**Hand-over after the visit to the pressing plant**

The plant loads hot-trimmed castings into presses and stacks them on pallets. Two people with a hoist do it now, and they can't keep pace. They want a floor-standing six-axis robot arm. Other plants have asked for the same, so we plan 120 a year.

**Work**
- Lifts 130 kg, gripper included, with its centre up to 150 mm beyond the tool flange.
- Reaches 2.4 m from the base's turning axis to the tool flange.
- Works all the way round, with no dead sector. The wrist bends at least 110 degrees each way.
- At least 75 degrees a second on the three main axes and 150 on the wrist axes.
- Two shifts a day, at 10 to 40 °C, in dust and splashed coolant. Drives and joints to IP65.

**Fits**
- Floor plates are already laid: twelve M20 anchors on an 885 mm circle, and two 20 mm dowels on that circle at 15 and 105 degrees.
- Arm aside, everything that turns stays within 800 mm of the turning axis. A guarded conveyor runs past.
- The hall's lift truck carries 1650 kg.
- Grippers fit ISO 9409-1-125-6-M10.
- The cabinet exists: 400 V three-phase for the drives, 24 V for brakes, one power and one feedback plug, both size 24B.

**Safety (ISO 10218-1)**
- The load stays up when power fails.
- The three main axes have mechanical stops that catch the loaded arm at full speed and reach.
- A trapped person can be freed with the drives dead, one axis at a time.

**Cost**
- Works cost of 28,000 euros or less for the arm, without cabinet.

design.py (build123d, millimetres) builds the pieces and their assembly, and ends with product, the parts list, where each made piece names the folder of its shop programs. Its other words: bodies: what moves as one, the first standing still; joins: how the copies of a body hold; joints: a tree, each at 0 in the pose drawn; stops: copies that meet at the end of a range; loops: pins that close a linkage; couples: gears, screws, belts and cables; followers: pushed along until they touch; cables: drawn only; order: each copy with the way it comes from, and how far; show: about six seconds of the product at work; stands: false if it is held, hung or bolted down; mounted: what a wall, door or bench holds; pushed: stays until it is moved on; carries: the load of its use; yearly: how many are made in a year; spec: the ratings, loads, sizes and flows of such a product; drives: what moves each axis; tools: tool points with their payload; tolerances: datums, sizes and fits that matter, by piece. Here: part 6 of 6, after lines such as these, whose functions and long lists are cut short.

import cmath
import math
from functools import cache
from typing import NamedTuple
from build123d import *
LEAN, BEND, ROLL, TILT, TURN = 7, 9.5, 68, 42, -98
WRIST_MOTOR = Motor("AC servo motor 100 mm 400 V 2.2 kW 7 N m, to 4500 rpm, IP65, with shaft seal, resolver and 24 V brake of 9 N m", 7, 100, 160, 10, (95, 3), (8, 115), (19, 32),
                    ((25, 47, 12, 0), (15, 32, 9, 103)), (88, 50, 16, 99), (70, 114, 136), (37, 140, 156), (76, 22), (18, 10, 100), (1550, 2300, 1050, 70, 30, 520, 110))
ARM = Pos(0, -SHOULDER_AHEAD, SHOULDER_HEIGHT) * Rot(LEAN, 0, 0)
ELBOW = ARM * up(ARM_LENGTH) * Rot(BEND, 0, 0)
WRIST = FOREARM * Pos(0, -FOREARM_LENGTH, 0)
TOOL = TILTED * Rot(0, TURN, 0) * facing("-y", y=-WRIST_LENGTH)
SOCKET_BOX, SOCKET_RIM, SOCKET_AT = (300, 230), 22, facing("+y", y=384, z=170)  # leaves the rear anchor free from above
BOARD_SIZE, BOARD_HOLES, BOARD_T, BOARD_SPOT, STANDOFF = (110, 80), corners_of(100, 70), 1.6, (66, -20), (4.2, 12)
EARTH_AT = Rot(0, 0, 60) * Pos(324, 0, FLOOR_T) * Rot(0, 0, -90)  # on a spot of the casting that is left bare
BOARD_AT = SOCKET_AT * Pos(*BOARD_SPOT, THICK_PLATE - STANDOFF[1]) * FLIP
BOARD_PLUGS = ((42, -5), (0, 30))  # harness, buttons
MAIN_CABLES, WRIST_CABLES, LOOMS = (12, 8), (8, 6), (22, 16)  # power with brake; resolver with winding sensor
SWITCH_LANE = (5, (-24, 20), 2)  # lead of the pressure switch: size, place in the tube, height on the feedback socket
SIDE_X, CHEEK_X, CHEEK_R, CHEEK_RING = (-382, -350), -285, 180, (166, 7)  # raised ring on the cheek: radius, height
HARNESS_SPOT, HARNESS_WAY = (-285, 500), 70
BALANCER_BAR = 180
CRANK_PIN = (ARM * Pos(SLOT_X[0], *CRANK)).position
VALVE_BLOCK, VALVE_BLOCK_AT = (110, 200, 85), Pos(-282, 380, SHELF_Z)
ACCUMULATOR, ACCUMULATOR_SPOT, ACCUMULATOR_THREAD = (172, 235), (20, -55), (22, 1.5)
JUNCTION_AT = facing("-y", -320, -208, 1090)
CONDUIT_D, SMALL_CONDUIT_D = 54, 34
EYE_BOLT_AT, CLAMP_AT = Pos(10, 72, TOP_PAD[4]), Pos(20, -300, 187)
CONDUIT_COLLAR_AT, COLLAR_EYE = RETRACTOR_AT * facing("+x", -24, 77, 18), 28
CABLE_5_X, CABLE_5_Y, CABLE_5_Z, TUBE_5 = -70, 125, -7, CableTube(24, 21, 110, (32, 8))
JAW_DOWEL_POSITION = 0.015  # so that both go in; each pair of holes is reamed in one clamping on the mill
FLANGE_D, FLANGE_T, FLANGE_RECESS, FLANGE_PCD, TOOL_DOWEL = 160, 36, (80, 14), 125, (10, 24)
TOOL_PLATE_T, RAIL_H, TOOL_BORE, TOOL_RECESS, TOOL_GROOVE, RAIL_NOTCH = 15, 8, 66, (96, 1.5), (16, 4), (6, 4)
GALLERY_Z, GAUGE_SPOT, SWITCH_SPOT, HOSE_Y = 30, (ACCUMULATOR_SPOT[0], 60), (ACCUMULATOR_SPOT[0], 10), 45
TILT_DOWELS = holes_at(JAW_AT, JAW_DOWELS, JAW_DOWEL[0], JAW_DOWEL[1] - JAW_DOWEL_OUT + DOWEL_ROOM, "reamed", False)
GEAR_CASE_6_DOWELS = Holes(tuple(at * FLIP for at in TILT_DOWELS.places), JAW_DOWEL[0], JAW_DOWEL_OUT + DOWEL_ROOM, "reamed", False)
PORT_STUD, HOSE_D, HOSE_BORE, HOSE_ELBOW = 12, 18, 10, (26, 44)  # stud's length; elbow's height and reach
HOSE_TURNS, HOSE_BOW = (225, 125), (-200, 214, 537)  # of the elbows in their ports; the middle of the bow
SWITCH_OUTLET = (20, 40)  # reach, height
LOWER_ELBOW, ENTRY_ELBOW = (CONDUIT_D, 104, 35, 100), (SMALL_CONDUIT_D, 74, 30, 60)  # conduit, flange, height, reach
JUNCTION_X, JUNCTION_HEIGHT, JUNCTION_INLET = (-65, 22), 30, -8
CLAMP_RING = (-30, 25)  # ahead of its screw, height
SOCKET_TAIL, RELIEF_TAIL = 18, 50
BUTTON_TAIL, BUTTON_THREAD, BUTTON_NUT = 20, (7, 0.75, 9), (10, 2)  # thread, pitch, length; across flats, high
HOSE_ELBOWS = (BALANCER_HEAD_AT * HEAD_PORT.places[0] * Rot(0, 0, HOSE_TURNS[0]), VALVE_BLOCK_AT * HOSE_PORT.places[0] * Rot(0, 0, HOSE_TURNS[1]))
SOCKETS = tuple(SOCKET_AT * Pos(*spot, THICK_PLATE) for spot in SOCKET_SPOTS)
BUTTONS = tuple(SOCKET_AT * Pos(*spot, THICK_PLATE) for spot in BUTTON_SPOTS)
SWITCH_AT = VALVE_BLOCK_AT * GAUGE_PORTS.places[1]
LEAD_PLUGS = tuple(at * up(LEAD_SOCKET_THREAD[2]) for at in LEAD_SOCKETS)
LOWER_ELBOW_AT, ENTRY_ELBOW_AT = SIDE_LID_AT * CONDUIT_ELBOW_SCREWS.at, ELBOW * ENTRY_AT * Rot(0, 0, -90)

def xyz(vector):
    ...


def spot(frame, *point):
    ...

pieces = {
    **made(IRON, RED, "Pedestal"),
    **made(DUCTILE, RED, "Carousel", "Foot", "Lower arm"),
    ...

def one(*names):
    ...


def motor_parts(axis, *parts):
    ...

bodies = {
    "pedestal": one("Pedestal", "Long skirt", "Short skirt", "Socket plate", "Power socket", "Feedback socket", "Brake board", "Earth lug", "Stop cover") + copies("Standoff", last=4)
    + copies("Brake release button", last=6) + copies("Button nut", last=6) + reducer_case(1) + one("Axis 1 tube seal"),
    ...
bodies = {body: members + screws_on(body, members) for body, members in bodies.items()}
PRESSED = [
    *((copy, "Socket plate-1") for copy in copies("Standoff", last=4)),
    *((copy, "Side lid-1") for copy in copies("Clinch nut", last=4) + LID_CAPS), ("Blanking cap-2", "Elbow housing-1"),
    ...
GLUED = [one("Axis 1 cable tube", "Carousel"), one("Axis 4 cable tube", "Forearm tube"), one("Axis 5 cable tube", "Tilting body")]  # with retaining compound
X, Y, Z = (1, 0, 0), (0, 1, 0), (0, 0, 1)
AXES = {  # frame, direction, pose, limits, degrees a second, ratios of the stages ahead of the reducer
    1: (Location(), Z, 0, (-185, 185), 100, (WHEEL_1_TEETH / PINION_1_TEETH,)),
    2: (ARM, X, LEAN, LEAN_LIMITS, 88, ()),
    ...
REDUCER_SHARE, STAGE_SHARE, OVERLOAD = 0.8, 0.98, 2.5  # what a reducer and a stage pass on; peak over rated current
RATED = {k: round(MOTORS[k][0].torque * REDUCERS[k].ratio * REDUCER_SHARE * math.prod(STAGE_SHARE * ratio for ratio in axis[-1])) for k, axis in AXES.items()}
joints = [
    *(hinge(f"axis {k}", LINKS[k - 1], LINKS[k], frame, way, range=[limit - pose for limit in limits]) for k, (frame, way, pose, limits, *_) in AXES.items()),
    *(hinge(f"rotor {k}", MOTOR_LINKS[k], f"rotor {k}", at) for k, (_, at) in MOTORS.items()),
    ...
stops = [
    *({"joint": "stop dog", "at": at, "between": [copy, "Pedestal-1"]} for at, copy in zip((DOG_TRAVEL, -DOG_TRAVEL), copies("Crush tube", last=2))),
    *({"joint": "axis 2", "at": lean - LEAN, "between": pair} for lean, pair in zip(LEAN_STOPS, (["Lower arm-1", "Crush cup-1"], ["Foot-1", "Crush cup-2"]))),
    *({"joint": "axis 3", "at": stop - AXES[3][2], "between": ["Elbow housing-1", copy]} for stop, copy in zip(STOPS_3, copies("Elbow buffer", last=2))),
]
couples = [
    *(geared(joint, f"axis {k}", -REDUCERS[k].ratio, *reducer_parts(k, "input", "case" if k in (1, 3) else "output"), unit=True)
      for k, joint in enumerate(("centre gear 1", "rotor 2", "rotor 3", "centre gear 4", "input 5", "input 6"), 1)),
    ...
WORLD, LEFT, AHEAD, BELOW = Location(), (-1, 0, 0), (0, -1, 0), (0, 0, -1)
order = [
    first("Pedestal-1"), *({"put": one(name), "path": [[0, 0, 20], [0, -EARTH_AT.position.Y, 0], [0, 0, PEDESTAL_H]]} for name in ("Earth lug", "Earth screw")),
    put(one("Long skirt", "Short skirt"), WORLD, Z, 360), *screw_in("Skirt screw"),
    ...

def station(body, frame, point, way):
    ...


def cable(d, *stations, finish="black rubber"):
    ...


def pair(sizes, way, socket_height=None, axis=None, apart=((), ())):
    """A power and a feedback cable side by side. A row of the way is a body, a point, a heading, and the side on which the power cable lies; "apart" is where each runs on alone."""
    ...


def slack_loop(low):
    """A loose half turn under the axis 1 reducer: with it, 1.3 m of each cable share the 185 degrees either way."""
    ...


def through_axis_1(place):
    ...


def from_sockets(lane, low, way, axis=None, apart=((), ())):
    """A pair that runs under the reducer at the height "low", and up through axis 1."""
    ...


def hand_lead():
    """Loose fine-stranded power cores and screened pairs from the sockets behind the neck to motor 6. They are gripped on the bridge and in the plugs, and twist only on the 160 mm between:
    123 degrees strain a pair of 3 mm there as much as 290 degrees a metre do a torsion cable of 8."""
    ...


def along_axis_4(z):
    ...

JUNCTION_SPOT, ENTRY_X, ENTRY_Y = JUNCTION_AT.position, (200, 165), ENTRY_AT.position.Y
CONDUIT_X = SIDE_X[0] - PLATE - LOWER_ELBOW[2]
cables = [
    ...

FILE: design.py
    cable(SWITCH_LANE[0], *(station("pedestal", SOCKETS[1], (0, SWITCH_LANE[2], -z), BELOW) for z in (SOCKET_TAIL, RELIEF_TAIL)), *(row[:3] for row in slack_loop(100)), *through_axis_1(SWITCH_LANE[1]),
          ("carousel", (-90, 55, 495), (-0.9, 0.45, 0)), ("carousel", (-220, 140, 475), (-0.6, 0.8, 0)), ("carousel", (-243, 235, 630), (0, 0.2, 1)), ("carousel", (-210, 340, 706), (0.2, 1, 0)),
          station("carousel", SWITCH_AT, (SWITCH_OUTLET[0], 0, SWITCH_OUTLET[1]), LEFT)),
    *from_sockets("arm", 80, (("carousel", (-65, -78, 523), (-0.6, -0.8, 0), (0.8, -0.6, 0)), ("carousel", (-165, -220, 510), (-0.6, -0.8, -0.05), (0.8, -0.6, 0)),
                              ("carousel", (CHEEK_X, *HARNESS_SPOT), LEFT, AHEAD), ("carousel", (CONDUIT_X, *HARNESS_SPOT), LEFT, AHEAD))),
    cable(CONDUIT_D, ("carousel", (CONDUIT_X, HARNESS_SPOT[0], HARNESS_SPOT[1] + LOWER_ELBOW[3]), Z), ("arm", (CONDUIT_X, -65, 255), Z), ("arm", (-400, -25, 899), Z),
          station("arm", ARM * JUNCTION_AT, (JUNCTION_X[0], 0, JUNCTION_INLET), Z)),
    *pair(MAIN_CABLES, (("arm", tuple(JUNCTION_SPOT + (0, -JUNCTION_HEIGHT, 0)), Y, X), ("arm", tuple(JUNCTION_SPOT + (0, 32, 0)), Y, X), ("arm", (-324, -66, 1170), (0, 1, 0.2), X)), axis=3),
    cable(SMALL_CONDUIT_D, station("arm", ARM * JUNCTION_AT, (JUNCTION_X[1], 0, JUNCTION_HEIGHT), X), ("elbow", (-185, -380, 95), (0.55, -0.8, 0.25)), ("elbow", (-85, -400, 185), (0.6, 0.6, 0.5)),
          station("elbow", ELBOW * CLAMP_AT, (0, *CLAMP_RING), X), ("elbow", (150, -290, 160), (0.6, 0.6, -0.5)), ("elbow", (185, -100, 130), Y),
          *(station("elbow", ELBOW * CONDUIT_COLLAR_AT, (0, 0, z), Z) for z in (-10, 70)), ("elbow", (190, 300, 150), Y), ("elbow", (215, 415, 35), BELOW), ("elbow", (215, 300, -80), AHEAD),
          station("elbow", ENTRY_ELBOW_AT, (0, ENTRY_ELBOW[3], ENTRY_ELBOW[2]), AHEAD)),
    cable(2, station("elbow", ELBOW * CONDUIT_COLLAR_AT, (-COLLAR_EYE, 0, 7), Z), station("elbow", ELBOW * CONDUIT_COLLAR_AT, (-COLLAR_EYE, 0, 24), Z), finish="steel"),  # the retractor's cord
    *pair(WRIST_CABLES, (*(("elbow", (x, ENTRY_Y, 11), LEFT, Y) for x in ENTRY_X), ("elbow", (112, -78, 52), (-0.45, -0.7, 0.55), (-0.9, 0.45, 0))), axis=4),
    *pair(WRIST_CABLES, (*along_axis_4(5), ("forearm", (0, 430, 68), AHEAD, LEFT)), axis=5),
    *pair(WRIST_CABLES, (*along_axis_4(-5), ("forearm", (CABLE_5_X, 420, CABLE_5_Z), AHEAD, Z)), apart=[(station("forearm", WRIST * at, (0, 0, 1.5 * WRIST_MOTOR.plug[0]), BELOW),) for at in LEAD_PLUGS]),
    *hand_lead(),
    cable(HOSE_D, station("cylinder", HOSE_ELBOWS[0], (0, HOSE_ELBOW[1], HOSE_ELBOW[0]), Y), ("cylinder", HOSE_BOW, (0, 1, -0.22)),
          station("carousel", HOSE_ELBOWS[1], (0, HOSE_ELBOW[1], HOSE_ELBOW[0]), AHEAD)),
    cable(8, station("pedestal", BOARD_AT, (*BOARD_PLUGS[0], 12), Z), station("pedestal", SOCKET_AT, (-30, 48, -62), (-1, 0, 0)), station("pedestal", SOCKETS[0], (0, 42, -SOCKET_TAIL), Z), finish="grey plastic"),
    *(cable(1.6, station("pedestal", BOARD_AT, (BOARD_PLUGS[1][0] + 12.5 - 5 * k - side, BOARD_PLUGS[1][1], BOARD_T + 7), Z), station("pedestal", at, (side, 0, -BUTTON_TAIL), Z), finish="grey plastic")
      for k, at in enumerate(BUTTONS) for side in (-1.25, 1.25)),
    cable(4, station("pedestal", EARTH_AT, (-18, 0, 3), LEFT), ("pedestal", (118, 305, 90), Z), station("pedestal", SOCKETS[0], (-10, 46, -SOCKET_TAIL), Z), finish="yellow plastic"),
]

PAYLOAD_KG, MASS_KG = 130, 1480

product = {
    "name": "Reis six-axis robot",
    "yearly": 120,
    "pieces": pieces,
    "bodies": bodies,
    "joins": [[a, b, kind] for kind, pairs in (("press", PRESSED), ("glue", GLUED)) for a, b in pairs],
    "joints": joints,
    "loops": [{"between": ["piston", "arm"], "at": xyz(CRANK_PIN), "axis": list(X)}],
    "stops": stops,
    "couples": couples,
    "followers": [{"joint": "stop dog", "between": one("Stop dog", "Carousel"), "pushed": True}],
    "drives": [{"joint": f"axis {k}", "by": motor_parts(k, "stator", "rotor"), "rated": RATED[k], "peak": round(OVERLOAD * RATED[k]), "speed": speed, "brake": True}
               for k, (*_, speed, _) in AXES.items()],
    "tools": [{"on": "Tool plate-1", "at": spot(TOOL, 0, 0, TOOL_PLATE_T), "payload_kg": PAYLOAD_KG}],
    "carries": [{"on": one("Tool plate"), "newtons": round(9.81 * PAYLOAD_KG)}],
    "cables": cables,
    "order": order,
    "show": [
        {"move": {"axis 1": -60, "axis 2": 40, "axis 3": 0, "axis 4": -ROLL, "axis 5": -10, "axis 6": -60}, "seconds": 1.2},
        {"move": {"axis 2": 0, "axis 3": -15, "axis 5": 45}, "seconds": 0.8},
        {"move": {"axis 1": 130, "axis 6": 130}, "seconds": 2},
        {"move": {"axis 2": 35, "axis 3": -30, "axis 5": 25}, "seconds": 0.7},
        {"move": {f"axis {k}": 0 for k in AXES}, "seconds": 1.4},
    ],
    "tolerances": {name: {"features": [{"at": spot(at, 0, 0, -holes.depth / 2), "d": holes.d, "size": "H7", "position": JAW_DOWEL_POSITION} for at in holes.places]}
                   for name, holes in (("Tilting body", TILT_DOWELS), ("Axis 6 gear case", GEAR_CASE_6_DOWELS))},
    "stands": False,
    "mounted": ["Pedestal-1"],
    "spec": {"grams": 1000 * MASS_KG, "volts": 400, "mates": [["Output flange-1", f"PCD {FLANGE_PCD}"]],
             "loads": [{"in": "Balancer tube-1", "bar": BALANCER_BAR}],
             "flows": [{"of": "oil", "bar": BALANCER_BAR, "in": spot(VALVE_BLOCK_AT, *ACCUMULATOR_SPOT, GALLERY_Z + 20), "out": spot(VALVE_BLOCK_AT, VALVE_BLOCK[0] / 2 - 20, HOSE_Y, GALLERY_Z), "bore": HOSE_BORE}]},
}
